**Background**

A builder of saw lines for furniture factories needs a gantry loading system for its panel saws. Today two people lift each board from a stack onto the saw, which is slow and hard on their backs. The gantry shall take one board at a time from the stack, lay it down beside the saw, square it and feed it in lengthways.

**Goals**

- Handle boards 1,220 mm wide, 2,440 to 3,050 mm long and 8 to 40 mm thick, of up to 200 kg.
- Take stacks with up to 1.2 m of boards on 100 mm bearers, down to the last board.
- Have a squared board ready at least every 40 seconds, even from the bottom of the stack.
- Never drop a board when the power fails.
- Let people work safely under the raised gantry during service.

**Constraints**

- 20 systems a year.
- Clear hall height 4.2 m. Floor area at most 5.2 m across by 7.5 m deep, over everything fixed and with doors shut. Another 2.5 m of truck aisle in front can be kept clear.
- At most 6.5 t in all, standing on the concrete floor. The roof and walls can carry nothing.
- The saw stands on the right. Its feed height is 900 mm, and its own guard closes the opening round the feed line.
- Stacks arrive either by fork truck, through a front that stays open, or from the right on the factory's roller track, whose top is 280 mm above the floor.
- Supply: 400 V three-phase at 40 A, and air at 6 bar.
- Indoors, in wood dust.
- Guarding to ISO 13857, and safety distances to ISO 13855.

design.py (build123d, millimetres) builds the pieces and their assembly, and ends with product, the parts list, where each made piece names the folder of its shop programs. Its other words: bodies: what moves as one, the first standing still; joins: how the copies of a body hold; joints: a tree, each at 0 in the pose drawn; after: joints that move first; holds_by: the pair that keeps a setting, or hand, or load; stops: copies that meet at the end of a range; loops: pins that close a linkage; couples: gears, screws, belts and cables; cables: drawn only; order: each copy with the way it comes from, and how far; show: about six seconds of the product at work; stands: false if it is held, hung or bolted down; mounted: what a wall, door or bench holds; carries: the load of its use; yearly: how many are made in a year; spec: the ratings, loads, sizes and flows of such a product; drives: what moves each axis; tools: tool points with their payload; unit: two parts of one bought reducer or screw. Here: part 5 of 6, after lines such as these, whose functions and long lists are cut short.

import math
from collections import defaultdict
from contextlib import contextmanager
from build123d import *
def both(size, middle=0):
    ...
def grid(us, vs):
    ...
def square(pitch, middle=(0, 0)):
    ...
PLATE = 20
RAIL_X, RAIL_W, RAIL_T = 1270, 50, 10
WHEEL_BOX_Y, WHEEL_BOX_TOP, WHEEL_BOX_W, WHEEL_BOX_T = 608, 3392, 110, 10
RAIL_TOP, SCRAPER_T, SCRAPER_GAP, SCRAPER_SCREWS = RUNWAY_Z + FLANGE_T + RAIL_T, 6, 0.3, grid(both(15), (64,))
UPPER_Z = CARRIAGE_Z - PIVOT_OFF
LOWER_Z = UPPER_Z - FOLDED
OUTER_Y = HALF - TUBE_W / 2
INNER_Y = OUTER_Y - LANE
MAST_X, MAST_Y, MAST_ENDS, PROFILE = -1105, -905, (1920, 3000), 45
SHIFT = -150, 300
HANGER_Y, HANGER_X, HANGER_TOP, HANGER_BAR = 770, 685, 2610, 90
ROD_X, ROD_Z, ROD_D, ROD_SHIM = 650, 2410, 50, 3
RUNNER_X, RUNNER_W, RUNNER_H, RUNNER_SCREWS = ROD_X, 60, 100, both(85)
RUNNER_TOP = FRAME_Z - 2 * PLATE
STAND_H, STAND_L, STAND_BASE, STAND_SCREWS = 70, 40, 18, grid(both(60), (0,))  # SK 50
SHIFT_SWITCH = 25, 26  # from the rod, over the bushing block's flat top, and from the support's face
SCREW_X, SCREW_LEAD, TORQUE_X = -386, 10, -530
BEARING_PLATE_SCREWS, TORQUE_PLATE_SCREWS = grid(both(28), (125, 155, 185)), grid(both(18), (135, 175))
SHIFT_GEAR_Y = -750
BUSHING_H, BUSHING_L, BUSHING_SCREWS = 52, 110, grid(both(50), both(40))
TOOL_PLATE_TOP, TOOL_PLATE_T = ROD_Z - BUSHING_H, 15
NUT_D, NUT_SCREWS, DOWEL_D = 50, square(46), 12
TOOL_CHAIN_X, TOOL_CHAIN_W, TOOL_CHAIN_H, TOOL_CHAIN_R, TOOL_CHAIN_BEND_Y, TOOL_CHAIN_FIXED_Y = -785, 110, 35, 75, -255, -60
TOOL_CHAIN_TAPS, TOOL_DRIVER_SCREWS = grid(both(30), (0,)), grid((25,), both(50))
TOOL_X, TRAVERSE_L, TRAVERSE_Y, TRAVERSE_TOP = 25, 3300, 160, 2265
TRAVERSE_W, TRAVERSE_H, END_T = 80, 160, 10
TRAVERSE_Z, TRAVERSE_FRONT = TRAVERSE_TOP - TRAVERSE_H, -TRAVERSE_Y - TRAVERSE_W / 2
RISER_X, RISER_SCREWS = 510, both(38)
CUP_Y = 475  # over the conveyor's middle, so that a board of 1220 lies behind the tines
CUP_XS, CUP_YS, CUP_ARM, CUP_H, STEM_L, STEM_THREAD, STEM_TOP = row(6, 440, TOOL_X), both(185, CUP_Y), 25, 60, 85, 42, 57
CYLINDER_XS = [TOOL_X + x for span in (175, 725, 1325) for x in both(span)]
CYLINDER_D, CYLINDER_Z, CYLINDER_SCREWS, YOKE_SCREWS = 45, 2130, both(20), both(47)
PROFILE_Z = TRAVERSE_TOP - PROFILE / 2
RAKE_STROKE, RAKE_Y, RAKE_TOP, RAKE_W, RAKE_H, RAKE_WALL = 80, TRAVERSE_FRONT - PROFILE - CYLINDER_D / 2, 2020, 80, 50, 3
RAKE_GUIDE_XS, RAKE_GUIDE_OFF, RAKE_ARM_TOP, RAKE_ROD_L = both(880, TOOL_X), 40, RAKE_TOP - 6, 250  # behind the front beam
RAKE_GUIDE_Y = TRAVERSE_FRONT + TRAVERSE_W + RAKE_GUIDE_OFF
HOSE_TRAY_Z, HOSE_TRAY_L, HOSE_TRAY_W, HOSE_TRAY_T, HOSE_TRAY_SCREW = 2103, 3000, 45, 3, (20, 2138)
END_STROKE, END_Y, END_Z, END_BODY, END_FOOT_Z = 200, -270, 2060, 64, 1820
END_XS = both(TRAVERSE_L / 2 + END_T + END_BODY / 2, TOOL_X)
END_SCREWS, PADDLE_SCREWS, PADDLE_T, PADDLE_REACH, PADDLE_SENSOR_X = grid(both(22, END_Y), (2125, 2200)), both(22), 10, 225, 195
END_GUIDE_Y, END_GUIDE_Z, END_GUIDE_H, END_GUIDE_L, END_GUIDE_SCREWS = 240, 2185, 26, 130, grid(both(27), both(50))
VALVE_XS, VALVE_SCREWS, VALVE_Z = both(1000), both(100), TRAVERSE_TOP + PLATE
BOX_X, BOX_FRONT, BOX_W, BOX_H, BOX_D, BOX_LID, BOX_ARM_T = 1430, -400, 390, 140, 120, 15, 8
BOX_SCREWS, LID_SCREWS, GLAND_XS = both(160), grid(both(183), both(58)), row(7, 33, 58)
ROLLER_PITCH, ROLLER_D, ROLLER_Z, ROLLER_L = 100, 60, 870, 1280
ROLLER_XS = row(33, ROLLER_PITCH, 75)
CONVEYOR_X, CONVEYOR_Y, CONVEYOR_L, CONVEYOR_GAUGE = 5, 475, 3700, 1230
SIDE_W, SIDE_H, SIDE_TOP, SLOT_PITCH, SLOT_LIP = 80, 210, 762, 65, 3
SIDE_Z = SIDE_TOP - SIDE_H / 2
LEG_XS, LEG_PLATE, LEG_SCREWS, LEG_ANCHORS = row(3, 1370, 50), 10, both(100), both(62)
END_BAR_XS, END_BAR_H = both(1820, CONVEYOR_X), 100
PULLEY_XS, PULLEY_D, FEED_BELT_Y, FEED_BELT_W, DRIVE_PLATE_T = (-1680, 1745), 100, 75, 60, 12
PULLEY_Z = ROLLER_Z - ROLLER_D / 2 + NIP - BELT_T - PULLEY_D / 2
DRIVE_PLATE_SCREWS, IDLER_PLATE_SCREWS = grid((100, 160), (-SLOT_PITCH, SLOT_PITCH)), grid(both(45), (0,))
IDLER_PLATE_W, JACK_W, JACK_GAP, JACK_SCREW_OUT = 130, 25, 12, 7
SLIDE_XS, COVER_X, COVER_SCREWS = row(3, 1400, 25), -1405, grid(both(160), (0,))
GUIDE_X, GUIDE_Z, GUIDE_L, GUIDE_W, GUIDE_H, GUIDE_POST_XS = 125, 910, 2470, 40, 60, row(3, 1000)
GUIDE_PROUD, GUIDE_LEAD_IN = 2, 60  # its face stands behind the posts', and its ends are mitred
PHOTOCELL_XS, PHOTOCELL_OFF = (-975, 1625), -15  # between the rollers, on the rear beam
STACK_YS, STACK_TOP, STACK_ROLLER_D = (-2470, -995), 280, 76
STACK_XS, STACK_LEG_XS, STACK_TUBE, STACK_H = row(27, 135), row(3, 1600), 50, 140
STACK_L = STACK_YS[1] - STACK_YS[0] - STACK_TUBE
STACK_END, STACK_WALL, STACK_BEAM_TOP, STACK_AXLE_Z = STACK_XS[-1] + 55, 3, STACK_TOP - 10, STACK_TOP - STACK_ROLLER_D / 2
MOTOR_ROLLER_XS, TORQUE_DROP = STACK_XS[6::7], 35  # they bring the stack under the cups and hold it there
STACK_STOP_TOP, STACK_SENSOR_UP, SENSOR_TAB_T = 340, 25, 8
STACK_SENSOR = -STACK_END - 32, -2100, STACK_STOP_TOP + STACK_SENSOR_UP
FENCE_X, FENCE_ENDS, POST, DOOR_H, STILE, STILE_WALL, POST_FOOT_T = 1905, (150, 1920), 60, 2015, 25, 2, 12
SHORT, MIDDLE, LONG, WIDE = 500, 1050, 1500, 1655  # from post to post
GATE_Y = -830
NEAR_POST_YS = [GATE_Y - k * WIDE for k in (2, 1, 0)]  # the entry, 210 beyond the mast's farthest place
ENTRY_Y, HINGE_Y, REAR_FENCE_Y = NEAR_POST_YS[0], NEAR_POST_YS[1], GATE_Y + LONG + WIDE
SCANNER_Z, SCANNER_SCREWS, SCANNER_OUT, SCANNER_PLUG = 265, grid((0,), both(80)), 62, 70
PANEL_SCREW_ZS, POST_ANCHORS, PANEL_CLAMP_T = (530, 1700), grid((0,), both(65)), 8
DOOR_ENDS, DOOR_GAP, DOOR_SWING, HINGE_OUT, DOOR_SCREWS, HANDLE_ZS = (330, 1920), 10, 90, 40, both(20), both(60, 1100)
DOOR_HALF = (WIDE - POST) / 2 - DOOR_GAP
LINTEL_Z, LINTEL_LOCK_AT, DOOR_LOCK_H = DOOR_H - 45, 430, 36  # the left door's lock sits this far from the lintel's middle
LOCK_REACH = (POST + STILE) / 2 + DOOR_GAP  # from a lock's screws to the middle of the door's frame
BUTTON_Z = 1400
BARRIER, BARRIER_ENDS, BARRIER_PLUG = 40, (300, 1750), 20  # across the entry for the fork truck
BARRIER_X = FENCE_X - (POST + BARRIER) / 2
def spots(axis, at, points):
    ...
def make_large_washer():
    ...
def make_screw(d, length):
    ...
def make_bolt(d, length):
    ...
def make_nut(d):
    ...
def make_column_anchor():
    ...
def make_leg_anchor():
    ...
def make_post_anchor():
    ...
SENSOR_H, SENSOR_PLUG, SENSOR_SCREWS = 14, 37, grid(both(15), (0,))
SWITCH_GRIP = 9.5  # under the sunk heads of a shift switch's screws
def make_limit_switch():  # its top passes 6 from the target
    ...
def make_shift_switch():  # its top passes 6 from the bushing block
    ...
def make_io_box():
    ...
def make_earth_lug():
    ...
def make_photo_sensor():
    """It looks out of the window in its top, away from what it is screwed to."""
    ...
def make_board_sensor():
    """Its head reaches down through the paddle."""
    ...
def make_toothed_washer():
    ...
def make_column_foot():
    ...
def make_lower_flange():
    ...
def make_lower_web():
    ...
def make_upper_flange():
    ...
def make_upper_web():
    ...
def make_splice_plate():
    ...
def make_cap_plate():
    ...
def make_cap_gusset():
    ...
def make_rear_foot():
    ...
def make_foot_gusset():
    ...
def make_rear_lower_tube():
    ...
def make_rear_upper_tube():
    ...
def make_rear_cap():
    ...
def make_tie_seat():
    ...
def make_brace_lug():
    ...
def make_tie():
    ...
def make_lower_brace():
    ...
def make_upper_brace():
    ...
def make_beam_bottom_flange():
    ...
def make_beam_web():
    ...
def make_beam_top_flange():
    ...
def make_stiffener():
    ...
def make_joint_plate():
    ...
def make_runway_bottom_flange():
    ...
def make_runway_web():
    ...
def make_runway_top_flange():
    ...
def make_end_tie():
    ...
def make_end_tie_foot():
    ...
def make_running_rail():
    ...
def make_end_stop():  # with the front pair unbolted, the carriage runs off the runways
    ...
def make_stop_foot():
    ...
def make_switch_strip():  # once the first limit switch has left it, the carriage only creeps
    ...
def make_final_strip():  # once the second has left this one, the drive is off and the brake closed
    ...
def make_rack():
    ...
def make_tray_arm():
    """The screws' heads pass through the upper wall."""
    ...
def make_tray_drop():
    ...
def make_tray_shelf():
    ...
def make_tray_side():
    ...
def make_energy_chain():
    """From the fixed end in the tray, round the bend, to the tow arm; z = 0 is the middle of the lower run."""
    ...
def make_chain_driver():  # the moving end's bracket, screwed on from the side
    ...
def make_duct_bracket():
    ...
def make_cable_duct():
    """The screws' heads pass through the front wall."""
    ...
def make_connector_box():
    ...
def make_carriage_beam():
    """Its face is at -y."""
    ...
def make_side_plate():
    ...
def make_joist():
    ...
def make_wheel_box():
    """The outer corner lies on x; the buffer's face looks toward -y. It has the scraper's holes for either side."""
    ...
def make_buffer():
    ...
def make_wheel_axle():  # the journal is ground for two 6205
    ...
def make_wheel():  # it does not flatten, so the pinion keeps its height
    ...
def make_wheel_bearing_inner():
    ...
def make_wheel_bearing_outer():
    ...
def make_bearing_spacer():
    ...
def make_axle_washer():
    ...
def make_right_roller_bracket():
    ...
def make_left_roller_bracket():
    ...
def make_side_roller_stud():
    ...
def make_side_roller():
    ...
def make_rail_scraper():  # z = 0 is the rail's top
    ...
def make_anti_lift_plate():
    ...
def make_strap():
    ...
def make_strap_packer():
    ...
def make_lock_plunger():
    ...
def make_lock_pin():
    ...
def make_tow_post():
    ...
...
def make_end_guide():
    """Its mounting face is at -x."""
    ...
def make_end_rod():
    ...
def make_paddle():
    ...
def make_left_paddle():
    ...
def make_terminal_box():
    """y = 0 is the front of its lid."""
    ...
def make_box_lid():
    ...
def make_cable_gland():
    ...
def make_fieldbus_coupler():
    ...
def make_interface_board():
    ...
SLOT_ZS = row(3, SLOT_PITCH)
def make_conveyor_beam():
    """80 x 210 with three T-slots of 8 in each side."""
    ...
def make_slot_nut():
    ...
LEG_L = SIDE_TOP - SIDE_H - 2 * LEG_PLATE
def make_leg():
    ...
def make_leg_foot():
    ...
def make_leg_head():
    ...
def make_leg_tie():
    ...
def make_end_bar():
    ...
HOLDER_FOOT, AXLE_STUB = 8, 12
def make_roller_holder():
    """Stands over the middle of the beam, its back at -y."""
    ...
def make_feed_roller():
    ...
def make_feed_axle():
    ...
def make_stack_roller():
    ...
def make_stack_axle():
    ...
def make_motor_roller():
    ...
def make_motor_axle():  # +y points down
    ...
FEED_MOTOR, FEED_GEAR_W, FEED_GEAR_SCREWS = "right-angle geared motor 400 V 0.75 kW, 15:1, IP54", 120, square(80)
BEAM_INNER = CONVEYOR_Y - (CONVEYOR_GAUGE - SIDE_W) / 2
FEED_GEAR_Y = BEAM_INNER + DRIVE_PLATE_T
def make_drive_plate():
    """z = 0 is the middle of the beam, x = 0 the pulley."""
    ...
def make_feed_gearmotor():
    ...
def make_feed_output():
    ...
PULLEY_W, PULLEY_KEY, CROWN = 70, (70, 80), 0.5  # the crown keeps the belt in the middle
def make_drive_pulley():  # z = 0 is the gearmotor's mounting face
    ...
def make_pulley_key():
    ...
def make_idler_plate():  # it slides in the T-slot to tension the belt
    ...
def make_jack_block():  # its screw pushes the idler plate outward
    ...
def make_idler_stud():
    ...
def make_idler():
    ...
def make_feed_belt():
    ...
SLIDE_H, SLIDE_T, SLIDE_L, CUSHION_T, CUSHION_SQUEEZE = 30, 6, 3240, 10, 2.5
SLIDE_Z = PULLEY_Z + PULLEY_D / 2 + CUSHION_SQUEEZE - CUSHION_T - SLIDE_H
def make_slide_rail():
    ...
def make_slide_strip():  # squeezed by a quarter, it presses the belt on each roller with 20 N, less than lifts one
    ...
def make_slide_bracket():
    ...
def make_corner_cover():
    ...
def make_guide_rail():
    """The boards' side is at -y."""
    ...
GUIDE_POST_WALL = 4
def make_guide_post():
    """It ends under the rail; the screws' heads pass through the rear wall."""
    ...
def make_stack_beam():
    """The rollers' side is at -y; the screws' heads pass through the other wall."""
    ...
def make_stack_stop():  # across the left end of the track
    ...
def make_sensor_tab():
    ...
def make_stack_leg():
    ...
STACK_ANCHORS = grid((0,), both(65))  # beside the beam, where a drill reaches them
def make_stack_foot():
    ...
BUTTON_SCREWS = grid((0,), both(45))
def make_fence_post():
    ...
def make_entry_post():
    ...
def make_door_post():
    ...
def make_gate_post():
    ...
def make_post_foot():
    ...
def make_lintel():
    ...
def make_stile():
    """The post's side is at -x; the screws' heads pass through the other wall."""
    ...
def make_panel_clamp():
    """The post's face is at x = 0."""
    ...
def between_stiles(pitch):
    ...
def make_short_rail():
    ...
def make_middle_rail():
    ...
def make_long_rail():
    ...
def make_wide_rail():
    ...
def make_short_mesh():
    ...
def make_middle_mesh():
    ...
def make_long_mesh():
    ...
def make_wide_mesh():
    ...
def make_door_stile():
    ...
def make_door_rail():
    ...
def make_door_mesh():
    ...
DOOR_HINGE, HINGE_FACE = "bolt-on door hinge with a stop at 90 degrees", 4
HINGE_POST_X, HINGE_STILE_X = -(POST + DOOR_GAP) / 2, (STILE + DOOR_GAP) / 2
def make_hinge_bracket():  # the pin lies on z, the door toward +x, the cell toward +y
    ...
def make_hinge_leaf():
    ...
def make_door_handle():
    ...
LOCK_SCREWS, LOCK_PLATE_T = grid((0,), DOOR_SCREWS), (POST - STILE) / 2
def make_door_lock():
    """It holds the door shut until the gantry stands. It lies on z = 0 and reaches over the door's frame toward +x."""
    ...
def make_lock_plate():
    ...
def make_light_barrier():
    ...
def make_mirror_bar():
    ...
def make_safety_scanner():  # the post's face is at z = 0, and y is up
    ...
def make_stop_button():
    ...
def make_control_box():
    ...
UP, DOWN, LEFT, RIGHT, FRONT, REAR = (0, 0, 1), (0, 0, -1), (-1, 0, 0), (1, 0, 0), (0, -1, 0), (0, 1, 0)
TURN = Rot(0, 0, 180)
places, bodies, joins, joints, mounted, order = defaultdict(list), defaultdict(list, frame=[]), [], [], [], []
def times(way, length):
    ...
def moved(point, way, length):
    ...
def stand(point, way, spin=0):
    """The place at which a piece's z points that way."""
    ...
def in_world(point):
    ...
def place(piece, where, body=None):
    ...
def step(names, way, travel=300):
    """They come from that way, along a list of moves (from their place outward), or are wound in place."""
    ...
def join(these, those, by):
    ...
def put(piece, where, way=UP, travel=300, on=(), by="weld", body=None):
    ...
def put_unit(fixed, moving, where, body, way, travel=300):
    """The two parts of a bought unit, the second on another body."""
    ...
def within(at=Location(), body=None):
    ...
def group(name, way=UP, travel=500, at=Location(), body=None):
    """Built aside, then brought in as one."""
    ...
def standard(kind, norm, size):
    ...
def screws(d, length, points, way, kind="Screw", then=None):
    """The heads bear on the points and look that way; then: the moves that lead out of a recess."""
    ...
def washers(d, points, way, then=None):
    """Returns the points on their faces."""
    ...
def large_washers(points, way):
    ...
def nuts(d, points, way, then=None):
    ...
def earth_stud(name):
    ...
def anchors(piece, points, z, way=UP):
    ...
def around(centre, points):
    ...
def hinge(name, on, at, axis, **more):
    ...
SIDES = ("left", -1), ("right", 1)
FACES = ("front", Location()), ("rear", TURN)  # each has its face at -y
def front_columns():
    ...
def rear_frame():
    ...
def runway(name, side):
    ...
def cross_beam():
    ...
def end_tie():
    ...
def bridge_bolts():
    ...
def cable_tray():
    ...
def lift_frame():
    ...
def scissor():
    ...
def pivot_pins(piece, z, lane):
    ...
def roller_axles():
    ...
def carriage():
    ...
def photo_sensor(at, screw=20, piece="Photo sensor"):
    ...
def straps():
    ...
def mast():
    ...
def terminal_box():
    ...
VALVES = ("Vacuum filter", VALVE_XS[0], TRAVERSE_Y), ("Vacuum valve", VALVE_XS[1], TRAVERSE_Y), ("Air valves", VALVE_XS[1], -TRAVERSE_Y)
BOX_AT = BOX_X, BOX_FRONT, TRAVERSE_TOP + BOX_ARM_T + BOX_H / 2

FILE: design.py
def traverse():
    guides = []
    with group("traverse weldment"):
        front = put("Front traverse beam", (TOOL_X, -TRAVERSE_Y, TRAVERSE_TOP))
        rear = put("Reservoir beam", (TOOL_X, TRAVERSE_Y, TRAVERSE_TOP))
        for side in (-1, 1):
            put("Traverse end", (TOOL_X + side * (TRAVERSE_L + END_T) / 2, 0, TRAVERSE_TOP), (side, 0, 0), on=front + rear)
        put("Cup arm", [(x, 0, TRAVERSE_Z) for x in CUP_XS], DOWN, on=front + rear)
        risers = [put("Riser", (x, y, TRAVERSE_TOP), on=rear if y > 0 else front)[0] for x, y in RISERS]
        for _, x, y in VALVES:
            put("Valve pad", (x, y, TRAVERSE_TOP), on=rear if y > 0 else front)
        for z in both(TRAVERSE_H / 2 - 22, TRAVERSE_TOP - TRAVERSE_H / 2):
            guides.append(put("Rake guide", [(x, RAKE_GUIDE_Y, z) for x in RAKE_GUIDE_XS], UP, on=front))
        put("Box arm", [(BOX_X + x, 0, TRAVERSE_TOP) for x in BOX_SCREWS], on=front)
    for point in DOWELS:
        put("Dowel", (*point, TRAVERSE_TOP + RISER_H - 17), on=[risers[RISERS.index(point)]], by="press")  # m6 in H7
    for pair, way in zip(guides, (DOWN, UP)):
        for guide, x in zip(pair, RAKE_GUIDE_XS):
            put("Bush", stand(moved((x, RAKE_GUIDE_Y, TRAVERSE_TOP - TRAVERSE_H / 2), way, TRAVERSE_H / 2 - 22 + PLATE / 2), way), way, 60, on=[guide], by="press")
    for (name, side), x, turn, piece in zip(SIDES, END_XS, (TURN, Location()), ("Left paddle", "Paddle")):
        out, inside, rod = (side, 0, 0), TOOL_X + side * TRAVERSE_L / 2, x - side * END_ROD_IN
        put_unit("End cylinder", "End piston", Pos(x, END_Y, END_Z) * turn, f"{name} end stop", out)
        screws(6, 20, spots("x", inside, END_SCREWS), times(out, -1))
        put("End guide", Pos(rod, END_GUIDE_Y, END_GUIDE_Z) * turn, out)
        screws(8, 25, spots("x", inside, around((END_GUIDE_Y, END_GUIDE_Z), END_GUIDE_SCREWS)), times(out, -1))
        with within(Pos(0, 0, END_FOOT_Z), f"{name} end stop"):
            put("End rod", (rod, END_GUIDE_Y, 0), DOWN, 200)
            put(piece, (x, END_Y, 0), DOWN)
            screws(6, 20, [(x + u, END_Y, -PADDLE_T) for u in PADDLE_SCREWS], DOWN, "Sunk screw")
            screws(10, 25, [(rod, END_GUIDE_Y, -PADDLE_T)], DOWN, "Sunk screw")
            if side < 0:
                photo_sensor(Pos(x + PADDLE_SENSOR_X, END_GUIDE_Y, 0) * TURN, piece="Board sensor")
    put("Cylinder profile", (TOOL_X, TRAVERSE_FRONT - PROFILE / 2, PROFILE_Z), FRONT)
    for x in CYLINDER_XS:
        put_unit("Rake cylinder", "Rake piston", (x, RAKE_Y, CYLINDER_Z), "rake", FRONT)
    screws(6, 100, [(x + u, RAKE_Y - CYLINDER_D / 2, PROFILE_Z) for x in CYLINDER_XS for u in CYLINDER_SCREWS], FRONT)
    put("Hose tray", Pos(TOOL_X, RAKE_Y - CYLINDER_D / 2, HOSE_TRAY_Z) * TURN, FRONT)
    screws(5, 10, [(x + HOSE_TRAY_SCREW[0], RAKE_Y - CYLINDER_D / 2 - HOSE_TRAY_T, HOSE_TRAY_SCREW[1]) for x in CYLINDER_XS], FRONT)
    with within(body="rake"):
        with group("rake", DOWN):
            rail = put("Rake rail", (TOOL_X, RAKE_Y, RAKE_TOP))
            put("Tine comb", (TOOL_X, RAKE_Y - RAKE_W / 2 - TINE_T, RAKE_TOP - RAKE_H - TINE_H), FRONT, on=rail)
            put("Rake arm", [(x, RAKE_GUIDE_Y, RAKE_ARM_TOP) for x in RAKE_GUIDE_XS], REAR, on=rail)
        screws(6, 12, [(x + u, RAKE_Y, RAKE_TOP - RAKE_WALL) for x in CYLINDER_XS for u in YOKE_SCREWS], DOWN, then=[times(DOWN, 200)])
        put("Rake rod", [(x, RAKE_GUIDE_Y, RAKE_ARM_TOP) for x in RAKE_GUIDE_XS])
        screws(16, 45, [(x, RAKE_GUIDE_Y, RAKE_ARM_TOP - PLATE) for x in RAKE_GUIDE_XS], DOWN, "Bolt")
    photo_sensor(stand((CUP_XS[3], CUP_Y, TRAVERSE_Z - CUP_ARM), DOWN, 90))  # it sees the top board come near, and that it hangs on the cups
    cups = grid(CUP_XS, CUP_YS)
    put("Cup stem", spots("z", TRAVERSE_Z - CUP_ARM, cups), DOWN)
    nuts(16, spots("z", TRAVERSE_Z, cups), UP)
    put("Suction cup", spots("z", TRAVERSE_Z - CUP_ARM - STEM_L, cups), DOWN)
    put("Port seal", [(x, TRAVERSE_Y, VALVE_Z + SEAL_GROOVE / 2) for x in VALVE_XS])
    for piece, x, y in VALVES:
        put(piece, (x, y, VALVE_Z))
        screws(8, 20, [(x + u, y, VALVE_Z + 12) for u in VALVE_SCREWS], UP)
    with group("terminal box", at=Pos(BOX_AT)):
        terminal_box()
    screws(6, 16, [(BOX_X + x, BOX_FRONT + BOX_D / 2, TRAVERSE_TOP) for x in BOX_SCREWS], DOWN)


def shaft_supports(x):
    """They stand at the two ends of the shift, each with its inner face toward the bushing blocks."""
    return [Pos(x, end + side * (TRAVERSE_Y + BUSHING_L / 2), ROD_Z + STAND_H) * turn for end, side, (_, turn) in zip(SHIFT, (-1, 1), FACES)]


def tool():
    with group("traverse"):
        traverse()
    with group("tool plate"):
        plate = put("Tool plate", (0, 0, TOOL_PLATE_TOP))
        put("Nut bracket", (SCREW_X, 0, ROD_Z), on=plate)
        blocks = grid(both(ROD_X), both(TRAVERSE_Y))
        put("Bushing block", spots("z", TOOL_PLATE_TOP, blocks))
        screws(10, 35, [p for block in blocks for p in spots("z", TOOL_PLATE_TOP - TOOL_PLATE_T, around(block, BUSHING_SCREWS))], DOWN)
    screws(16, 40, [(x + u, y, TOOL_PLATE_TOP) for x, y in RISERS for u in RISER_SCREWS], UP)
    axis = lambda y: stand((SCREW_X, y, ROD_Z), REAR)
    put_unit("Ball nut", "Ball screw", axis(0), "shift screw", FRONT, 1400)
    screws(6, 30, spots("y", -14, around((SCREW_X, ROD_Z), NUT_SCREWS)), FRONT)
    put("Shift key", axis(SHIFT_GEAR_Y + SHIFT_GEAR_W / 2), RIGHT, body="shift screw")
    with within(body="lift frame"):
        put_unit("Shift gearmotor", "Shift output", axis(SHIFT_GEAR_Y), "shift screw", FRONT)
        for x in both(ROD_X):
            rod = put("Guide rod", (x, 0, ROD_Z), FRONT, 1600)
            for at, way in zip(shaft_supports(x), (FRONT, REAR)):
                put("Shaft support", at, way, 500, on=rod, by="clamp")


def hangers():
    with group("hanger frame", DOWN):
        runners = put("Runner", [(x, 0, RUNNER_TOP) for x in both(RUNNER_X)])
        for way in (FRONT, REAR):
            put("Hanger plate", moved((0, 0, ROD_Z), way, HANGER_Y + PLATE / 2), way, on=runners)
        for runner, x in zip(runners, both(RUNNER_X)):
            put("Runner foot", [(x, y, RUNNER_TOP) for y in both(OUTER_Y)], on=[runner])
            put("Support pad", shaft_supports(x), DOWN, on=[runner])
        put("Chain arm", (TOOL_CHAIN_X, TOOL_CHAIN_FIXED_Y, CHAIN_ARM_Z), LEFT, on=runners[:1])
        step(place("Tool chain", (TOOL_CHAIN_X, 0, TOOL_CHAIN_LOW)) + place("Tool chain driver", (TOOL_CHAIN_X, TRAVERSE_Y, TOOL_PLATE_TOP), "tool"), DOWN)
        screws(6, 16, spots("z", CHAIN_ARM_Z + CHAIN_ARM_T, around((TOOL_CHAIN_X, TOOL_CHAIN_FIXED_Y), TOOL_CHAIN_TAPS)), UP)
        for at in shaft_supports(ROD_X):  # a bushing block passes under each switch 25 before its stop
            with within(at * stand((*SHIFT_SWITCH, 0), DOWN, -90)):
                put("Shift switch", (0, 0, 0))
                screws(4, 20, spots("z", SWITCH_GRIP, SENSOR_SCREWS), UP)
    screws(12, 35, [(x + u, y, RUNNER_TOP) for x, y in grid(both(RUNNER_X), both(OUTER_Y)) for u in RUNNER_SCREWS], DOWN)
    with group("tool", DOWN, 800, body="tool"):
        tool()
    for at in shaft_supports(-ROD_X) + shaft_supports(ROD_X):
        with within(at):
            screws(12, 35, washers(12, [(x, -STAND_L / 2, -STAND_BASE) for x, _ in STAND_SCREWS], DOWN), DOWN)
    with within(body="tool"):
        screws(6, 25, spots("z", TOOL_PLATE_TOP - TOOL_PLATE_T, around((TOOL_CHAIN_X, TRAVERSE_Y), TOOL_DRIVER_SCREWS)), DOWN)
    for way, housing, inner, flange, screw in ((FRONT, "Floating bearing", "Floating ring", FLOATING_FLANGE, 25), (REAR, "Support bearing", "Support ring", FIXED_FLANGE, 35)):
        face = way[1] * (HANGER_Y + PLATE)
        put(standard("Washer", "ISO7089", "M16"), [stand((x, way[1] * ROD_HALF, ROD_Z), way) for x in both(ROD_X)], DOWN, 100)  # shims
        screws(16, 50, [(x, face, ROD_Z) for x in both(ROD_X)], way, "Bolt")
        with group(f"screw bearing at {face}", way):
            put("Bearing plate", (SCREW_X, face + way[1] * PLATE / 2, ROD_Z))
            ring = put_unit(housing, inner, stand((SCREW_X, face, ROD_Z), times(way, -1)), "shift screw", times(way, -1))[1:]
            screws(6, screw, spots("y", face - way[1] * flange, square(SUPPORT_PITCH, (SCREW_X, ROD_Z))), times(way, -1))
        join(ring, ["Ball screw-1"], "press")  # j5 journals
        screws(8, 35, spots("y", face + way[1] * PLATE, around((SCREW_X, ROD_Z), BEARING_PLATE_SCREWS)), way)
    put("Screw lock nut", stand((SCREW_X, LOCK_NUT_Y, ROD_Z), REAR), REAR, 40, body="shift screw")
    front = -HANGER_Y - 2 * PLATE
    put("Torque plate", (TORQUE_X, front + PLATE / 2, ROD_Z), FRONT)
    screws(8, 35, spots("y", front, around((TORQUE_X, ROD_Z), TORQUE_PLATE_SCREWS)), FRONT)
    screws(10, 40, [(TORQUE_X, front, ROD_Z)], FRONT)


def travelling_unit():
    with group("lift frame", body="lift frame"):
        lift_frame()
    with group("scissor"):
        scissor()
    with within(body="lift frame"):
        pivot_pins("Long pin", LOWER_Z, INNER_Y)
    with within(body="carriage"):
        with group("carriage"):
            carriage()
        pivot_pins("Short pin", UPPER_Z, OUTER_Y)
    roller_axles()
    with within(body="carriage"):
        straps()
    with within(body="lift frame"):
        hangers()
        mast()


def on_slots(points, y, way):
    """T-slot nuts, slid in from the beam's end, behind the face at y."""
    put("Slot nut", [stand((x, y - way[1] * SLOT_LIP, SIDE_Z + z), way) for x, z in points], LEFT, CONVEYOR_L)
    return [(x, y, SIDE_Z + z) for x, z in points]


def conveyor():
    beam_ys = both(CONVEYOR_GAUGE / 2, CONVEYOR_Y)
    for k, x in enumerate(LEG_XS):
        with group(f"leg frame {k + 1}"):
            feet, legs = put("Leg foot", [(x, y, 0) for y in beam_ys]), []
            for foot, y in zip(feet, beam_ys):
                legs += put("Leg", (x, y, LEG_PLATE), on=[foot])
                put("Leg head", (x, y, LEG_PLATE + LEG_L), on=legs[-1:])
            put("Leg tie", (x, CONVEYOR_Y, LEG_L - 90), LEFT, on=legs)
        mounted.extend(feet)
    anchors("Leg anchor", [(x, y + u) for x, y in grid(LEG_XS, beam_ys) for u in LEG_ANCHORS], LEG_PLATE)
    put("Conveyor beam", [(CONVEYOR_X, y, SIDE_Z) for y in beam_ys])
    screws(8, 20, [(x + u, y, LEG_PLATE + LEG_L) for x, y in grid(LEG_XS, beam_ys) for u in LEG_SCREWS], DOWN)
    slide = on_slots(grid(SLIDE_XS, SLOT_ZS[1:]), BEAM_INNER, REAR)
    drive = on_slots(around((PULLEY_XS[0], 0), DRIVE_PLATE_SCREWS), BEAM_INNER, REAR)
    with group("feed drive", REAR):
        put("Drive plate", (PULLEY_XS[0], BEAM_INNER, SIDE_Z))
        at = stand((PULLEY_XS[0], FEED_GEAR_Y, PULLEY_Z), REAR, 90)
        put_unit("Feed gearmotor", "Feed output", at, "conveyor", REAR)
        screws(10, 30, spots("y", BEAM_INNER, around((PULLEY_XS[0], PULLEY_Z), FEED_GEAR_SCREWS)), FRONT, "Sunk screw")
        with within(at, "conveyor"):
            with group("drive pulley"):
                put("Drive pulley", (0, 0, 0))
                put("Pulley key", (0, 0, PULLEY_KEY[0]), RIGHT)
            put("Axle washer", (0, 0, -3), DOWN)
            screws(10, 25, [(0, 0, -3)], DOWN)
    screws(8, 25, large_washers([moved(p, REAR, DRIVE_PLATE_T) for p in drive], REAR), REAR)
    earth_stud("conveyor")
    with group("slide rail", REAR):
        rail = put("Slide rail", (sum(PULLEY_XS) / 2, FEED_BELT_Y, SLIDE_Z))
        put("Slide bracket", [(x, BEAM_INNER, SLIDE_Z) for x in SLIDE_XS], DOWN, on=rail)
        put("Slide strip", (sum(PULLEY_XS) / 2, FEED_BELT_Y, SLIDE_Z + SLIDE_H), on=rail, by="glue")
    screws(8, 20, large_washers([moved(p, REAR, SLIDE_T) for p in slide], REAR), REAR)
    edge = PULLEY_XS[1] - IDLER_PLATE_W / 2
    idler, jack = around((PULLEY_XS[1], 0), IDLER_PLATE_SCREWS), grid((edge - JACK_GAP - JACK_W / 2,), SLOT_ZS[::2])
    put("Slot nut", [stand((x, BEAM_INNER - SLOT_LIP, SIDE_Z + z), REAR) for x, z in idler + jack], RIGHT)
    put("Jack block", (jack[0][0], BEAM_INNER, SIDE_Z), REAR)
    screws(8, 30, [(x, BEAM_INNER + PLATE, SIDE_Z + z) for x, z in jack], REAR)
    put(standard("Set screw", "ISO4026", "M8x40"), stand((edge - 40, BEAM_INNER + JACK_SCREW_OUT, SIDE_Z), LEFT), LEFT, 60)
    put("Idler plate", (PULLEY_XS[1], BEAM_INNER, SIDE_Z), UP)
    screws(8, 25, large_washers([(x, FEED_GEAR_Y, SIDE_Z + z) for x, z in idler], REAR), REAR)
    put_unit("Idler stud", "Idler", stand((PULLEY_XS[1], FEED_GEAR_Y, PULLEY_Z), REAR), "idler", REAR)
    nuts(16, [(PULLEY_XS[1], BEAM_INNER, PULLEY_Z)], FRONT)
    put("Feed belt", (sum(PULLEY_XS) / 2, FEED_BELT_Y, PULLEY_Z), [times(REAR, 120), times(UP, 400)])
    hinge("idler", "frame", (PULLEY_XS[1], FEED_BELT_Y, PULLEY_Z), REAR)
    hinge("conveyor", "frame", (PULLEY_XS[0], FEED_BELT_Y, PULLEY_Z), REAR)
    put("End bar", [(x, CONVEYOR_Y, SIDE_TOP) for x in END_BAR_XS])
    screws(8, 110, spots("z", SIDE_TOP + END_BAR_H, grid(END_BAR_XS, beam_ys)), UP)
    for x in PHOTOCELL_XS:  # they look up between two rollers
        photo_sensor(Pos(x, beam_ys[1] + PHOTOCELL_OFF, SIDE_TOP) * Rot(0, 0, -90))
    holders = [put("Roller holder", [Pos(x, y, SIDE_TOP) * turn for x in ROLLER_XS]) for y, (_, turn) in zip(beam_ys, FACES)]
    screws(6, 16, spots("z", SIDE_TOP + HOLDER_FOOT, grid(ROLLER_XS, beam_ys)), UP)
    for k, x in enumerate(ROLLER_XS):
        axle = put_unit("Feed axle", "Feed roller", stand((x, CONVEYOR_Y, ROLLER_Z), REAR), f"roller {k + 1}", UP)[:1]
        join(axle, [side[k] for side in holders], "rests")
        hinge(f"roller {k + 1}", "frame", (x, CONVEYOR_Y, ROLLER_Z), REAR)
    front, rear = beam_ys[0] - SIDE_W / 2, beam_ys[1] + SIDE_W / 2
    cover = on_slots(around((COVER_X, 0), COVER_SCREWS), front, FRONT)
    put("Corner cover", (COVER_X, front, SIDE_Z), FRONT)
    screws(8, 20, large_washers([moved(p, FRONT, 6) for p in cover], FRONT), FRONT)
    guide = on_slots(grid([GUIDE_X + x for x in GUIDE_POST_XS], SLOT_ZS[1:]), rear, REAR)
    with group("guide rail", REAR):
        rail = put("Guide rail", (GUIDE_X, rear + GUIDE_PROUD + GUIDE_W / 2, GUIDE_Z))
        put("Guide post", [(GUIDE_X + x, rear, SIDE_Z) for x in GUIDE_POST_XS], DOWN, on=rail)
    screws(8, 16, [moved(p, REAR, GUIDE_POST_WALL) for p in guide], REAR, then=[times(REAR, 60)])


def stack_track():
    middle, stop, legs = sum(STACK_YS) / 2, -STACK_END - STACK_TUBE / 2, grid(STACK_LEG_XS, STACK_YS)
    with group("stack track", [times(UP, 500), times(RIGHT, 35), times(UP, 2000)]):
        beams = put("Stack beam", [Pos(0, y, STACK_BEAM_TOP) * turn for y, (_, turn) in zip(STACK_YS, FACES[::-1])])
        for x, y in legs:
            leg = put("Stack leg", (x, y, LEG_PLATE), DOWN, on=[beams[STACK_YS.index(y)]])
            mounted.extend(put("Stack foot", (x, y, 0), DOWN, on=leg))
        put("Sensor tab", STACK_SENSOR, on=put("Stack stop", (stop, middle, STACK_STOP_TOP), LEFT, on=beams))
    anchors("Leg anchor", [p for leg in legs for p in around(leg, STACK_ANCHORS)], LEG_PLATE)
    photo_sensor(stand(STACK_SENSOR, RIGHT))  # it measures where the stack's end is
    for k, x in enumerate(STACK_XS):
        kind = "Motor" if x in MOTOR_ROLLER_XS else "Stack"
        put_unit(f"{kind} axle", f"{kind} roller", stand((x, middle, STACK_AXLE_Z), REAR), f"stack roller {k + 1}", UP)
        hinge(f"stack roller {k + 1}", "frame", (x, middle, STACK_AXLE_Z), REAR)
    for way in (FRONT, REAR):
        wall = middle + way[1] * (STACK_L / 2 + STACK_WALL)
        screws(10, 20, [(x, wall, STACK_AXLE_Z) for x in STACK_XS], way, then=[times(way, 80)])
    screws(6, 10, [(x, wall, STACK_AXLE_Z - TORQUE_DROP) for x in MOTOR_ROLLER_XS], REAR, then=[times(REAR, 80)])


def bay(a, b):
    """Midway between two posts, with the outside at -y."""
    return Pos((a[0] + b[0]) / 2, (a[1] + b[1]) / 2, 0) * Rot(0, 0, math.copysign(90, a[0]) if a[0] == b[0] else 180)


def panel(name, pitch):
    size, inner = {SHORT: "Short", MIDDLE: "Middle", LONG: "Long", WIDE: "Wide"}[pitch], between_stiles(pitch) / 2
    with group(name, FRONT, 60):
        stiles = put("Stile", [turn * Pos(-inner - STILE / 2, 0, FENCE_ENDS[0]) for _, turn in FACES])
        rails = put(f"{size} rail", [(0, 0, FENCE_ENDS[0] + STILE / 2), (0, 0, FENCE_ENDS[1] - STILE / 2)], FRONT, on=stiles)
        put(f"{size} mesh", (0, -STILE / 2, sum(FENCE_ENDS) / 2), FRONT, on=rails)  # resistance welds
        for way, (_, turn) in zip((LEFT, RIGHT), FACES):
            put("Panel clamp", [turn * Pos((POST - pitch) / 2, 0, z) for z in PANEL_SCREW_ZS], way, 40)
    for side in (-1, 1):
        screws(5, 16, [(side * (inner + STILE - STILE_WALL), 0, z) for z in PANEL_SCREW_ZS], (-side, 0, 0), then=[(-side * 40, 0, 0)])


def door(name, side):
    """It opens outward about its near post. The left one is for people; the line's own track brings stacks through the right one."""
    latch, outside, inside = side * (DOOR_HALF - STILE / 2), -STILE / 2, STILE / 2
    pivot, flip = (-side * (DOOR_HALF + DOOR_GAP / 2), -HINGE_OUT), Rot(0, 90 - 90 * side, 0)
    lock = stand((latch + LOCK_REACH, POST / 2, PANEL_SCREW_ZS[1]), REAR, 180) if side > 0 else stand((-LINTEL_LOCK_AT, POST / 2, DOOR_ENDS[1] - STILE / 2 + LOCK_REACH), REAR, 90)
    with group(name, FRONT, 100, body=name):
        stiles = put("Door stile", [(x, 0, 0) for x in both(latch)])
        rails = put("Door rail", [(0, 0, DOOR_ENDS[0] + STILE / 2), (0, 0, DOOR_ENDS[1] - STILE / 2)], FRONT, on=stiles)
        put("Door mesh", (0, outside, sum(DOOR_ENDS) / 2), FRONT, on=rails)  # resistance welds
        put("Door handle", stand((latch, outside, sum(HANDLE_ZS) / 2), FRONT), FRONT, 60)
        screws(6, 35, [(latch, inside, z) for z in HANDLE_ZS], REAR)
        with within(lock * Pos(LOCK_REACH, 0, 0)):
            put("Lock plate", (0, 0, 0), UP, 60)
            screws(6, 35, spots("z", -LOCK_PLATE_T - STILE, LOCK_SCREWS), DOWN)
    for z in PANEL_SCREW_ZS:
        with within(Pos(*pivot, z) * flip):
            put_unit("Hinge bracket", "Hinge leaf", (0, 0, 0), name, FRONT, 60)
            screws(5, 12, spots("y", HINGE_FACE, grid((HINGE_POST_X,), DOOR_SCREWS)), FRONT)
            with within(body=name):
                screws(6, 55, spots("y", HINGE_FACE, grid((HINGE_STILE_X,), DOOR_SCREWS)), FRONT)
                nuts(6, spots("y", HINGE_OUT + inside, grid((HINGE_STILE_X,), DOOR_SCREWS)), REAR)
    with within(lock):
        put("Door lock", (0, 0, 0), UP, 60)
        screws(5, 45, spots("z", DOOR_LOCK_H, LOCK_SCREWS), UP)
        lock_plugs.append(in_world((-35, 0, DOOR_LOCK_H / 2)))
    hinge(name, "frame", (*pivot, PANEL_SCREW_ZS[0]), (0, 0, -side), range=[0, DOOR_SWING], holds_by="hand")


# The posts with a stop button, and where it looks: at the entry, at the door, at the cabinet and at the saw. Only the control boxes, outside, reset the cell
BUTTONS = {(-FENCE_X, ENTRY_Y): ("Control box", LEFT), (-FENCE_X, HINGE_Y): ("Control box", LEFT), (SHORT / 2, REAR_FENCE_Y): ("Stop button", REAR),
           (FENCE_X, REAR_FENCE_Y - MIDDLE): ("Stop button", RIGHT), (FENCE_X, ENTRY_Y): ("Stop button", RIGHT)}
lock_plugs = []


def fence():
    runs = [[(-FENCE_X, y) for y in (*NEAR_POST_YS, GATE_Y + LONG, REAR_FENCE_Y)], [(FENCE_X, y) for y in (*NEAR_POST_YS, GATE_Y + SHORT)],
            [(FENCE_X, y) for y in (REAR_FENCE_Y - MIDDLE, REAR_FENCE_Y)], [(x, REAR_FENCE_Y) for x in (-FENCE_X, *both(SHORT / 2), FENCE_X)]]
    gate, stack_gate, tall = runs[0][1:3], runs[1][1:3], runs[1][-1]

    def foot_at(x, y):
        """The feet lie across the fence, all but the one beside the column."""
        return Pos(x, y, 0) * Rot(0, 0, 90 if abs(x) == FENCE_X and (x, y) != tall else 0)

    def post_at(point):
        foot, (_, way) = put("Post foot", foot_at(*point)), BUTTONS.get(point, (None, (point[0], 0)))
        mounted.extend(foot)
        piece = "Gate post" if point in (*gate, tall) else "Door post" if point in stack_gate else "Entry post" if point[1] == ENTRY_Y else "Fence post"
        return put(piece, Pos(*point, POST_FOOT_T) * Rot(0, 0, math.degrees(math.atan2(way[1], way[0]))), on=foot)

    posts = list(dict.fromkeys(point for run in runs for point in run))
    with group("gate frame"):
        put("Lintel", (-FENCE_X, GATE_Y - WIDE / 2, LINTEL_Z), on=post_at(gate[0]) + post_at(gate[1]))
    for k, point in enumerate(p for p in posts if p not in gate):
        with group(f"post {k + 1}"):
            post_at(point)
    anchors("Post anchor", [tuple((foot_at(*post) * Pos(*point)).position)[:2] for post in posts for point in POST_ANCHORS], POST_FOOT_T)
    for k, (a, b) in enumerate(pair for run in runs for pair in zip(run, run[1:]) if list(pair) not in (gate, stack_gate)):
        with within(bay(a, b)):
            panel(f"panel {k + 1}", round(math.dist(a, b)))
    for (name, side), ends in zip(SIDES, (gate, stack_gate)):
        with within(bay(*ends)):
            door(f"{name} door", side)
    for piece, side in (("Light barrier", -1), ("Mirror bar", 1)):
        put(piece, (side * BARRIER_X, ENTRY_Y, 0), (-side, 0, 0))
        screws(5, 45, [(side * (BARRIER_X - BARRIER / 2), ENTRY_Y, z) for z in PANEL_SCREW_ZS], (-side, 0, 0))
        with within(stand((side * FENCE_X, ENTRY_Y - POST / 2, SCANNER_Z), FRONT)):
            put("Safety scanner", (0, 0, 0))
            screws(5, 12, spots("z", 6, SCANNER_SCREWS), UP, then=[times(UP, 200)])
    for point, (piece, way) in BUTTONS.items():
        with within(stand(moved((*point, BUTTON_Z), way, POST / 2), way, 180 * (way in (LEFT, REAR)))):
            put(piece, (0, 0, 0), UP, 60)
            screws(5, 12, spots("z", 6, BUTTON_SCREWS), UP, then=[times(UP, 100), times(REAR, 700)])


def bridge():
    with group("travelling unit"):
        travelling_unit()
    for name, side in SIDES:
        runway(name, side)
        for _, turn in FACES:
            with within(turn, "carriage"):
                x = RAIL_X * (side if turn is not TURN else -side)
                way_out = [times(FRONT, 500), times(UP, 12), (-x / 3, 0, 0), times(UP, 600)]
                put("Rail scraper", (x, -WHEEL_BOX_Y, RAIL_TOP), way_out)
                screws(6, 16, washers(6, [(x + u, -WHEEL_BOX_Y - SCRAPER_T, RAIL_TOP + z) for u, z in SCRAPER_SCREWS], FRONT, way_out), FRONT, then=way_out)
    cross_beam()
    end_tie()


rear_frame()
conveyor()
fence()
stack_track()
front_columns()
with group("bridge", UP, 2000):
    bridge()
bridge_bolts()
cable_tray()


def copies(name, piece):
    return [at * piece for at in places[name]]


if __name__ == "__main__":
    assembly = Compound(children=[
        *copies("Large washer", make_large_washer()),  # Large washer
        *copies("Column anchor", make_column_anchor()),  # Column anchor
        *copies("Leg anchor", make_leg_anchor()),  # Leg anchor
        *copies("Post anchor", make_post_anchor()),  # Post anchor
        *copies("Limit switch", make_limit_switch()),  # Limit switch
        *copies("Shift switch", make_shift_switch()),  # Shift switch
        *copies("Io box", make_io_box()),  # Io box
        *copies("Earth lug", make_earth_lug()),  # Earth lug
        *copies("Photo sensor", make_photo_sensor()),  # Photo sensor
        *copies("Board sensor", make_board_sensor()),  # Board sensor
        *copies("Toothed washer", make_toothed_washer()),  # Toothed washer
        *copies("Column foot", make_column_foot()),  # Column foot
        *copies("Lower flange", make_lower_flange()),  # Lower flange
        *copies("Lower web", make_lower_web()),  # Lower web
        *copies("Upper flange", make_upper_flange()),  # Upper flange
        *copies("Upper web", make_upper_web()),  # Upper web
        *copies("Splice plate", make_splice_plate()),  # Splice plate
        *copies("Cap plate", make_cap_plate()),  # Cap plate
        *copies("Cap gusset", make_cap_gusset()),  # Cap gusset
        *copies("Rear foot", make_rear_foot()),  # Rear foot
        *copies("Foot gusset", make_foot_gusset()),  # Foot gusset
        *copies("Rear lower tube", make_rear_lower_tube()),  # Rear lower tube
        *copies("Rear upper tube", make_rear_upper_tube()),  # Rear upper tube
        *copies("Rear cap", make_rear_cap()),  # Rear cap
        *copies("Tie seat", make_tie_seat()),  # Tie seat
        *copies("Brace lug", make_brace_lug()),  # Brace lug
        *copies("Tie", make_tie()),  # Tie
        *copies("Lower brace", make_lower_brace()),  # Lower brace
        *copies("Upper brace", make_upper_brace()),  # Upper brace
        *copies("Beam bottom flange", make_beam_bottom_flange()),  # Beam bottom flange
        *copies("Beam web", make_beam_web()),  # Beam web
        *copies("Beam top flange", make_beam_top_flange()),  # Beam top flange
        *copies("Stiffener", make_stiffener()),  # Stiffener
        *copies("Joint plate", make_joint_plate()),  # Joint plate
        *copies("Runway bottom flange", make_runway_bottom_flange()),  # Runway bottom flange
        *copies("Runway web", make_runway_web()),  # Runway web
        *copies("Runway top flange", make_runway_top_flange()),  # Runway top flange
        *copies("End tie", make_end_tie()),  # End tie
        *copies("End tie foot", make_end_tie_foot()),  # End tie foot
        *copies("Running rail", make_running_rail()),  # Running rail
        *copies("End stop", make_end_stop()),  # End stop
        *copies("Stop foot", make_stop_foot()),  # Stop foot
        *copies("Switch strip", make_switch_strip()),  # Switch strip
        *copies("Final strip", make_final_strip()),  # Final strip
        *copies("Rack", make_rack()),  # Rack
        *copies("Tray arm", make_tray_arm()),  # Tray arm
        *copies("Tray drop", make_tray_drop()),  # Tray drop
        *copies("Tray shelf", make_tray_shelf()),  # Tray shelf
        *copies("Tray side", make_tray_side()),  # Tray side
        *copies("Energy chain", make_energy_chain()),  # Energy chain
        *copies("Chain driver", make_chain_driver()),  # Chain driver
        *copies("Duct bracket", make_duct_bracket()),  # Duct bracket
        *copies("Cable duct", make_cable_duct()),  # Cable duct
        *copies("Connector box", make_connector_box()),  # Connector box
        *copies("Carriage beam", make_carriage_beam()),  # Carriage beam

        *copies("Side plate", make_side_plate()),  # Side plate
        *copies("Joist", make_joist()),  # Joist
        *copies("Wheel box", make_wheel_box()),  # Wheel box
        *copies("Buffer", make_buffer()),  # Buffer
        *copies("Wheel axle", make_wheel_axle()),  # Wheel axle
        *copies("Wheel", make_wheel()),  # Wheel
        *copies("Wheel bearing inner", make_wheel_bearing_inner()),  # Wheel bearing inner
        *copies("Wheel bearing outer", make_wheel_bearing_outer()),  # Wheel bearing outer
        *copies("Bearing spacer", make_bearing_spacer()),  # Bearing spacer
        *copies("Axle washer", make_axle_washer()),  # Axle washer
        *copies("Right roller bracket", make_right_roller_bracket()),  # Right roller bracket
        *copies("Left roller bracket", make_left_roller_bracket()),  # Left roller bracket
        *copies("Side roller stud", make_side_roller_stud()),  # Side roller stud
        *copies("Side roller", make_side_roller()),  # Side roller
        *copies("Rail scraper", make_rail_scraper()),  # Rail scraper
        *copies("Anti lift plate", make_anti_lift_plate()),  # Anti lift plate
        *copies("Strap", make_strap()),  # Strap
        *copies("Strap packer", make_strap_packer()),  # Strap packer
        *copies("Lock plunger", make_lock_plunger()),  # Lock plunger
        *copies("Lock pin", make_lock_pin()),  # Lock pin
        *copies("Tow post", make_tow_post()),  # Tow post
        *copies("Tow arm", make_tow_arm()),  # Tow arm
        *copies("Tow plate", make_tow_plate()),  # Tow plate
        *copies("Travel gearmotor", make_travel_gearmotor()),  # Travel gearmotor
        *copies("Travel output", make_travel_output()),  # Travel output
        *copies("Travel bearing", make_travel_bearing()),  # Travel bearing
        *copies("Travel bearing ring", make_travel_bearing_ring()),  # Travel bearing ring
        *copies("Drive shaft", make_drive_shaft()),  # Drive shaft
        *copies("Pinion shaft", make_pinion_shaft()),  # Pinion shaft
        *copies("Pinion key", make_pinion_key()),  # Pinion key
        *copies("Gearbox key", make_gearbox_key()),  # Gearbox key
        *copies("Coupling key", make_coupling_key()),  # Coupling key
        *copies("Line shaft", make_line_shaft()),  # Line shaft
        *copies("Pinion", make_pinion()),  # Pinion
        *copies("Hoist cheek", make_hoist_cheek()),  # Hoist cheek
        *copies("Hoist foot", make_hoist_foot()),  # Hoist foot
        *copies("Buffer pad", make_buffer_pad()),  # Buffer pad
        *copies("Buffer post", make_buffer_post()),  # Buffer post
        *copies("Buffer seat", make_buffer_seat()),  # Buffer seat
        *copies("Lift buffer", make_lift_buffer()),  # Lift buffer
        *copies("Lift gearmotor", make_lift_gearmotor()),  # Lift gearmotor
        *copies("Lift output", make_lift_output()),  # Lift output
        *copies("Winch bearing", make_winch_bearing()),  # Winch bearing
        *copies("Winch bearing ring", make_winch_bearing_ring()),  # Winch bearing ring
        *copies("Winding shaft", make_winding_shaft()),  # Winding shaft
        *copies("Drum key", make_drum_key()),  # Drum key
        *copies("Winch key", make_winch_key()),  # Winch key
        *copies("Drum barrel", make_drum_barrel()),  # Drum barrel
        *copies("Belt clamp", make_belt_clamp()),  # Belt clamp
        *copies("Drum flange", make_drum_flange()),  # Drum flange
        *copies("End washer", make_end_washer()),  # End washer
        *copies("Belt tail", make_belt_tail()),  # Belt tail
        *copies("Belt coil", make_belt_coil()),  # Belt coil
        *copies("Belt end", make_belt_end()),  # Belt end
        *copies("Wedge socket", make_wedge_socket()),  # Wedge socket
        *copies("Belt wedge", make_belt_wedge()),  # Belt wedge
        *copies("Clevis pin", make_clevis_pin()),  # Clevis pin
        *copies("Rod end", make_rod_end()),  # Rod end
        *copies("Load cell", make_load_cell()),  # Load cell
        *copies("Arm tube", make_arm_tube()),  # Arm tube
        *copies("Pivot eye", make_pivot_eye()),  # Pivot eye
        *copies("Roller eye", make_roller_eye()),  # Roller eye
        *copies("Centre boss", make_centre_boss()),  # Centre boss
        *copies("Outer cross tube", make_outer_cross_tube()),  # Outer cross tube
        *copies("Inner cross tube", make_inner_cross_tube()),  # Inner cross tube
        *copies("Diagonal", make_diagonal()),  # Diagonal
        *copies("Cable carrier", make_cable_carrier()),  # Cable carrier
        *copies("Cable clamp", make_cable_clamp()),  # Cable clamp
        *copies("Bush", make_bush()),  # Bush
        *copies("Pivot lug", make_pivot_lug()),  # Pivot lug
        *copies("Lug rib", make_lug_rib()),  # Lug rib
        *copies("Pivot shim", make_pivot_shim()),  # Pivot shim
        *copies("Keeper cap", make_keeper_cap()),  # Keeper cap
        *copies("Short pin", make_short_pin()),  # Short pin
        *copies("Long pin", make_long_pin()),  # Long pin
        *copies("Centre pin", make_centre_pin()),  # Centre pin
        *copies("Pin sleeve", make_pin_sleeve()),  # Pin sleeve
        *copies("Roller axle", make_roller_axle()),  # Roller axle
        *copies("Outer spacer tube", make_outer_spacer_tube()),  # Outer spacer tube
        *copies("Inner spacer tube", make_inner_spacer_tube()),  # Inner spacer tube
        *copies("Axle ring", make_axle_ring()),  # Axle ring
        *copies("Axle cap", make_axle_cap()),  # Axle cap
        *copies("Roller shim", make_roller_shim()),  # Roller shim
        *copies("Track roller ring", make_track_roller_ring()),  # Track roller ring
        *copies("Track roller", make_track_roller()),  # Track roller
        *copies("Wear bar", make_wear_bar()),  # Wear bar
        *copies("Track block", make_track_block()),  # Track block
        *copies("Track pad", make_track_pad()),  # Track pad
        *copies("Frame beam", make_frame_beam()),  # Frame beam
        *copies("Frame cap", make_frame_cap()),  # Frame cap
        *copies("Frame side", make_frame_side()),  # Frame side
        *copies("Frame member", make_frame_member()),  # Frame member
        *copies("Anchor pad", make_anchor_pad()),  # Anchor pad
        *copies("Hanger pad", make_hanger_pad()),  # Hanger pad
        *copies("Pump bearer", make_pump_bearer()),  # Pump bearer
        *copies("Vacuum pump", make_vacuum_pump()),  # Vacuum pump
        *copies("Draw wire sensor", make_draw_wire_sensor()),  # Draw wire sensor
        *copies("Wire eye", make_wire_eye()),  # Wire eye
        *copies("Switch block", make_switch_block()),  # Switch block
        *copies("Strap pad", make_strap_pad()),  # Strap pad
        *copies("Mast foot", make_mast_foot()),  # Mast foot
        *copies("Mast backing", make_mast_backing()),  # Mast backing
        *copies("Mast web", make_mast_web()),  # Mast web
        *copies("Mast block", make_mast_block()),  # Mast block
        *copies("Mast pin", make_mast_pin()),  # Mast pin
        *copies("Mast", make_mast()),  # Mast
        *copies("Mast arm", make_mast_arm()),  # Mast arm
        *copies("Mast stay", make_mast_stay()),  # Mast stay
        *copies("Upper gusset", make_upper_gusset()),  # Upper gusset
        *copies("Lower gusset", make_lower_gusset()),  # Lower gusset
        *copies("Hanger plate", make_hanger_plate()),  # Hanger plate
        *copies("Runner", make_runner()),  # Runner
        *copies("Runner foot", make_runner_foot()),  # Runner foot
        *copies("Support pad", make_support_pad()),  # Support pad
        *copies("Chain arm", make_chain_arm()),  # Chain arm
        *copies("Tool chain", make_tool_chain()),  # Tool chain
        *copies("Tool chain driver", make_tool_chain_driver()),  # Tool chain driver
        *copies("Bearing plate", make_bearing_plate()),  # Bearing plate
        *copies("Torque plate", make_torque_plate()),  # Torque plate
        *copies("Guide rod", make_guide_rod()),  # Guide rod
        *copies("Shaft support", make_shaft_support()),  # Shaft support
        *copies("Bushing block", make_bushing_block()),  # Bushing block
        *copies("Support bearing", make_support_bearing()),  # Support bearing
        *copies("Support ring", make_support_ring()),  # Support ring
        *copies("Floating bearing", make_floating_bearing()),  # Floating bearing
        *copies("Floating ring", make_floating_ring()),  # Floating ring
        *copies("Screw lock nut", make_screw_lock_nut()),  # Screw lock nut
        *copies("Ball screw", make_ball_screw()),  # Ball screw
        *copies("Ball nut", make_ball_nut()),  # Ball nut
        *copies("Shift key", make_shift_key()),  # Shift key
        *copies("Shift gearmotor", make_shift_gearmotor()),  # Shift gearmotor
        *copies("Shift output", make_shift_output()),  # Shift output
        *copies("Tool plate", make_tool_plate()),  # Tool plate
        *copies("Nut bracket", make_nut_bracket()),  # Nut bracket
        *copies("Riser", make_riser()),  # Riser
        *copies("Dowel", make_dowel()),  # Dowel
        *copies("Front traverse beam", make_front_traverse_beam()),  # Front traverse beam
        *copies("Reservoir beam", make_reservoir_beam()),  # Reservoir beam
        *copies("Traverse end", make_traverse_end()),  # Traverse end
        *copies("Cup arm", make_cup_arm()),  # Cup arm
        *copies("Valve pad", make_valve_pad()),  # Valve pad
        *copies("Box arm", make_box_arm()),  # Box arm
        *copies("Cylinder profile", make_cylinder_profile()),  # Cylinder profile
        *copies("Cup stem", make_cup_stem()),  # Cup stem
        *copies("Suction cup", make_suction_cup()),  # Suction cup
        *copies("Port seal", make_port_seal()),  # Port seal
        *copies("Vacuum filter", make_vacuum_filter()),  # Vacuum filter
        *copies("Vacuum valve", make_vacuum_valve()),  # Vacuum valve
        *copies("Air valves", make_air_valves()),  # Air valves
        *copies("Rake cylinder", make_rake_cylinder()),  # Rake cylinder
        *copies("Rake piston", make_rake_piston()),  # Rake piston
        *copies("Rake rail", make_rake_rail()),  # Rake rail
        *copies("Rake arm", make_rake_arm()),  # Rake arm
        *copies("Rake rod", make_rake_rod()),  # Rake rod
        *copies("Rake guide", make_rake_guide()),  # Rake guide
        *copies("Hose tray", make_hose_tray()),  # Hose tray
        *copies("Tine comb", make_tine_comb()),  # Tine comb
        *copies("End cylinder", make_end_cylinder()),  # End cylinder
        *copies("End piston", make_end_piston()),  # End piston
        *copies("End guide", make_end_guide()),  # End guide
        *copies("End rod", make_end_rod()),  # End rod
        *copies("Paddle", make_paddle()),  # Paddle
        *copies("Left paddle", make_left_paddle()),  # Left paddle
        *copies("Terminal box", make_terminal_box()),  # Terminal box
        *copies("Box lid", make_box_lid()),  # Box lid
        *copies("Cable gland", make_cable_gland()),  # Cable gland
        *copies("Fieldbus coupler", make_fieldbus_coupler()),  # Fieldbus coupler
        *copies("Interface board", make_interface_board()),  # Interface board
        *copies("Conveyor beam", make_conveyor_beam()),  # Conveyor beam
        *copies("Slot nut", make_slot_nut()),  # Slot nut
        *copies("Leg", make_leg()),  # Leg
        *copies("Leg foot", make_leg_foot()),  # Leg foot
        *copies("Leg head", make_leg_head()),  # Leg head
        *copies("Leg tie", make_leg_tie()),  # Leg tie
        *copies("End bar", make_end_bar()),  # End bar
        *copies("Roller holder", make_roller_holder()),  # Roller holder
        *copies("Feed roller", make_feed_roller()),  # Feed roller
        *copies("Feed axle", make_feed_axle()),  # Feed axle
        *copies("Stack roller", make_stack_roller()),  # Stack roller
        *copies("Stack axle", make_stack_axle()),  # Stack axle
        *copies("Motor roller", make_motor_roller()),  # Motor roller
        *copies("Motor axle", make_motor_axle()),  # Motor axle
        *copies("Drive plate", make_drive_plate()),  # Drive plate
        *copies("Feed gearmotor", make_feed_gearmotor()),  # Feed gearmotor
        *copies("Feed output", make_feed_output()),  # Feed output
        *copies("Drive pulley", make_drive_pulley()),  # Drive pulley
        *copies("Pulley key", make_pulley_key()),  # Pulley key
        *copies("Idler plate", make_idler_plate()),  # Idler plate
        *copies("Jack block", make_jack_block()),  # Jack block
        *copies("Idler stud", make_idler_stud()),  # Idler stud
        *copies("Idler", make_idler()),  # Idler
        *copies("Feed belt", make_feed_belt()),  # Feed belt
        *copies("Slide rail", make_slide_rail()),  # Slide rail
        *copies("Slide strip", make_slide_strip()),  # Slide strip
        *copies("Slide bracket", make_slide_bracket()),  # Slide bracket
        *copies("Corner cover", make_corner_cover()),  # Corner cover
        *copies("Guide rail", make_guide_rail()),  # Guide rail
        *copies("Guide post", make_guide_post()),  # Guide post
        *copies("Stack beam", make_stack_beam()),  # Stack beam
        *copies("Stack stop", make_stack_stop()),  # Stack stop
        *copies("Sensor tab", make_sensor_tab()),  # Sensor tab
        *copies("Stack leg", make_stack_leg()),  # Stack leg
        *copies("Stack foot", make_stack_foot()),  # Stack foot
        *copies("Fence post", make_fence_post()),  # Fence post
        *copies("Entry post", make_entry_post()),  # Entry post
        *copies("Door post", make_door_post()),  # Door post
        *copies("Gate post", make_gate_post()),  # Gate post
        *copies("Post foot", make_post_foot()),  # Post foot
        *copies("Lintel", make_lintel()),  # Lintel
        *copies("Stile", make_stile()),  # Stile
        *copies("Panel clamp", make_panel_clamp()),  # Panel clamp
        *copies("Short rail", make_short_rail()),  # Short rail
        *copies("Middle rail", make_middle_rail()),  # Middle rail
        *copies("Long rail", make_long_rail()),  # Long rail
        *copies("Wide rail", make_wide_rail()),  # Wide rail
        *copies("Short mesh", make_short_mesh()),  # Short mesh
        *copies("Middle mesh", make_middle_mesh()),  # Middle mesh
        *copies("Long mesh", make_long_mesh()),  # Long mesh
        *copies("Wide mesh", make_wide_mesh()),  # Wide mesh
        *copies("Door stile", make_door_stile()),  # Door stile
        *copies("Door rail", make_door_rail()),  # Door rail
        *copies("Door mesh", make_door_mesh()),  # Door mesh
        *copies("Hinge bracket", make_hinge_bracket()),  # Hinge bracket
        *copies("Hinge leaf", make_hinge_leaf()),  # Hinge leaf
        *copies("Door handle", make_door_handle()),  # Door handle
        *copies("Door lock", make_door_lock()),  # Door lock
        *copies("Lock plate", make_lock_plate()),  # Lock plate
        *copies("Light barrier", make_light_barrier()),  # Light barrier
        *copies("Mirror bar", make_mirror_bar()),  # Mirror bar
        *copies("Safety scanner", make_safety_scanner()),  # Safety scanner
        *copies("Stop button", make_stop_button()),  # Stop button
        *copies("Control box", make_control_box()),  # Control box
        *copies("Bolt M8x12", make_bolt(8, 12)),  # Bolt M8x12
        *copies("Bolt M8x20", make_bolt(8, 20)),  # Bolt M8x20
        *copies("Bolt M8x35", make_bolt(8, 35)),  # Bolt M8x35
        *copies("Bolt M8x65", make_bolt(8, 65)),  # Bolt M8x65
        *copies("Bolt M10x35", make_bolt(10, 35)),  # Bolt M10x35
        *copies("Bolt M10x120", make_bolt(10, 120)),  # Bolt M10x120
        *copies("Bolt M12x25", make_bolt(12, 25)),  # Bolt M12x25
        *copies("Bolt M12x35", make_bolt(12, 35)),  # Bolt M12x35
        *copies("Bolt M16x40", make_bolt(16, 40)),  # Bolt M16x40
        *copies("Bolt M16x45", make_bolt(16, 45)),  # Bolt M16x45
        *copies("Bolt M16x50", make_bolt(16, 50)),  # Bolt M16x50
        *copies("Bolt M16x60", make_bolt(16, 60)),  # Bolt M16x60
        *copies("Bolt M20x60", make_bolt(20, 60)),  # Bolt M20x60
        *copies("Nut M6", make_nut(6)),  # Nut M6
        *copies("Nut M8", make_nut(8)),  # Nut M8
        *copies("Nut M12", make_nut(12)),  # Nut M12
        *copies("Nut M16", make_nut(16)),  # Nut M16
        *copies("Nut M20", make_nut(20)),  # Nut M20
        *copies("Screw M3x8", make_screw(3, 8)),  # Screw M3x8
        *copies("Screw M4x12", make_screw(4, 12)),  # Screw M4x12
        *copies("Screw M4x20", make_screw(4, 20)),  # Screw M4x20
        *copies("Screw M4x45", make_screw(4, 45)),  # Screw M4x45
        *copies("Screw M5x8", make_screw(5, 8)),  # Screw M5x8
        *copies("Screw M5x10", make_screw(5, 10)),  # Screw M5x10
        *copies("Screw M5x12", make_screw(5, 12)),  # Screw M5x12
        *copies("Screw M5x16", make_screw(5, 16)),  # Screw M5x16
        *copies("Screw M5x25", make_screw(5, 25)),  # Screw M5x25
        *copies("Screw M5x45", make_screw(5, 45)),  # Screw M5x45
        *copies("Screw M6x10", make_screw(6, 10)),  # Screw M6x10
        *copies("Screw M6x12", make_screw(6, 12)),  # Screw M6x12
        *copies("Screw M6x16", make_screw(6, 16)),  # Screw M6x16
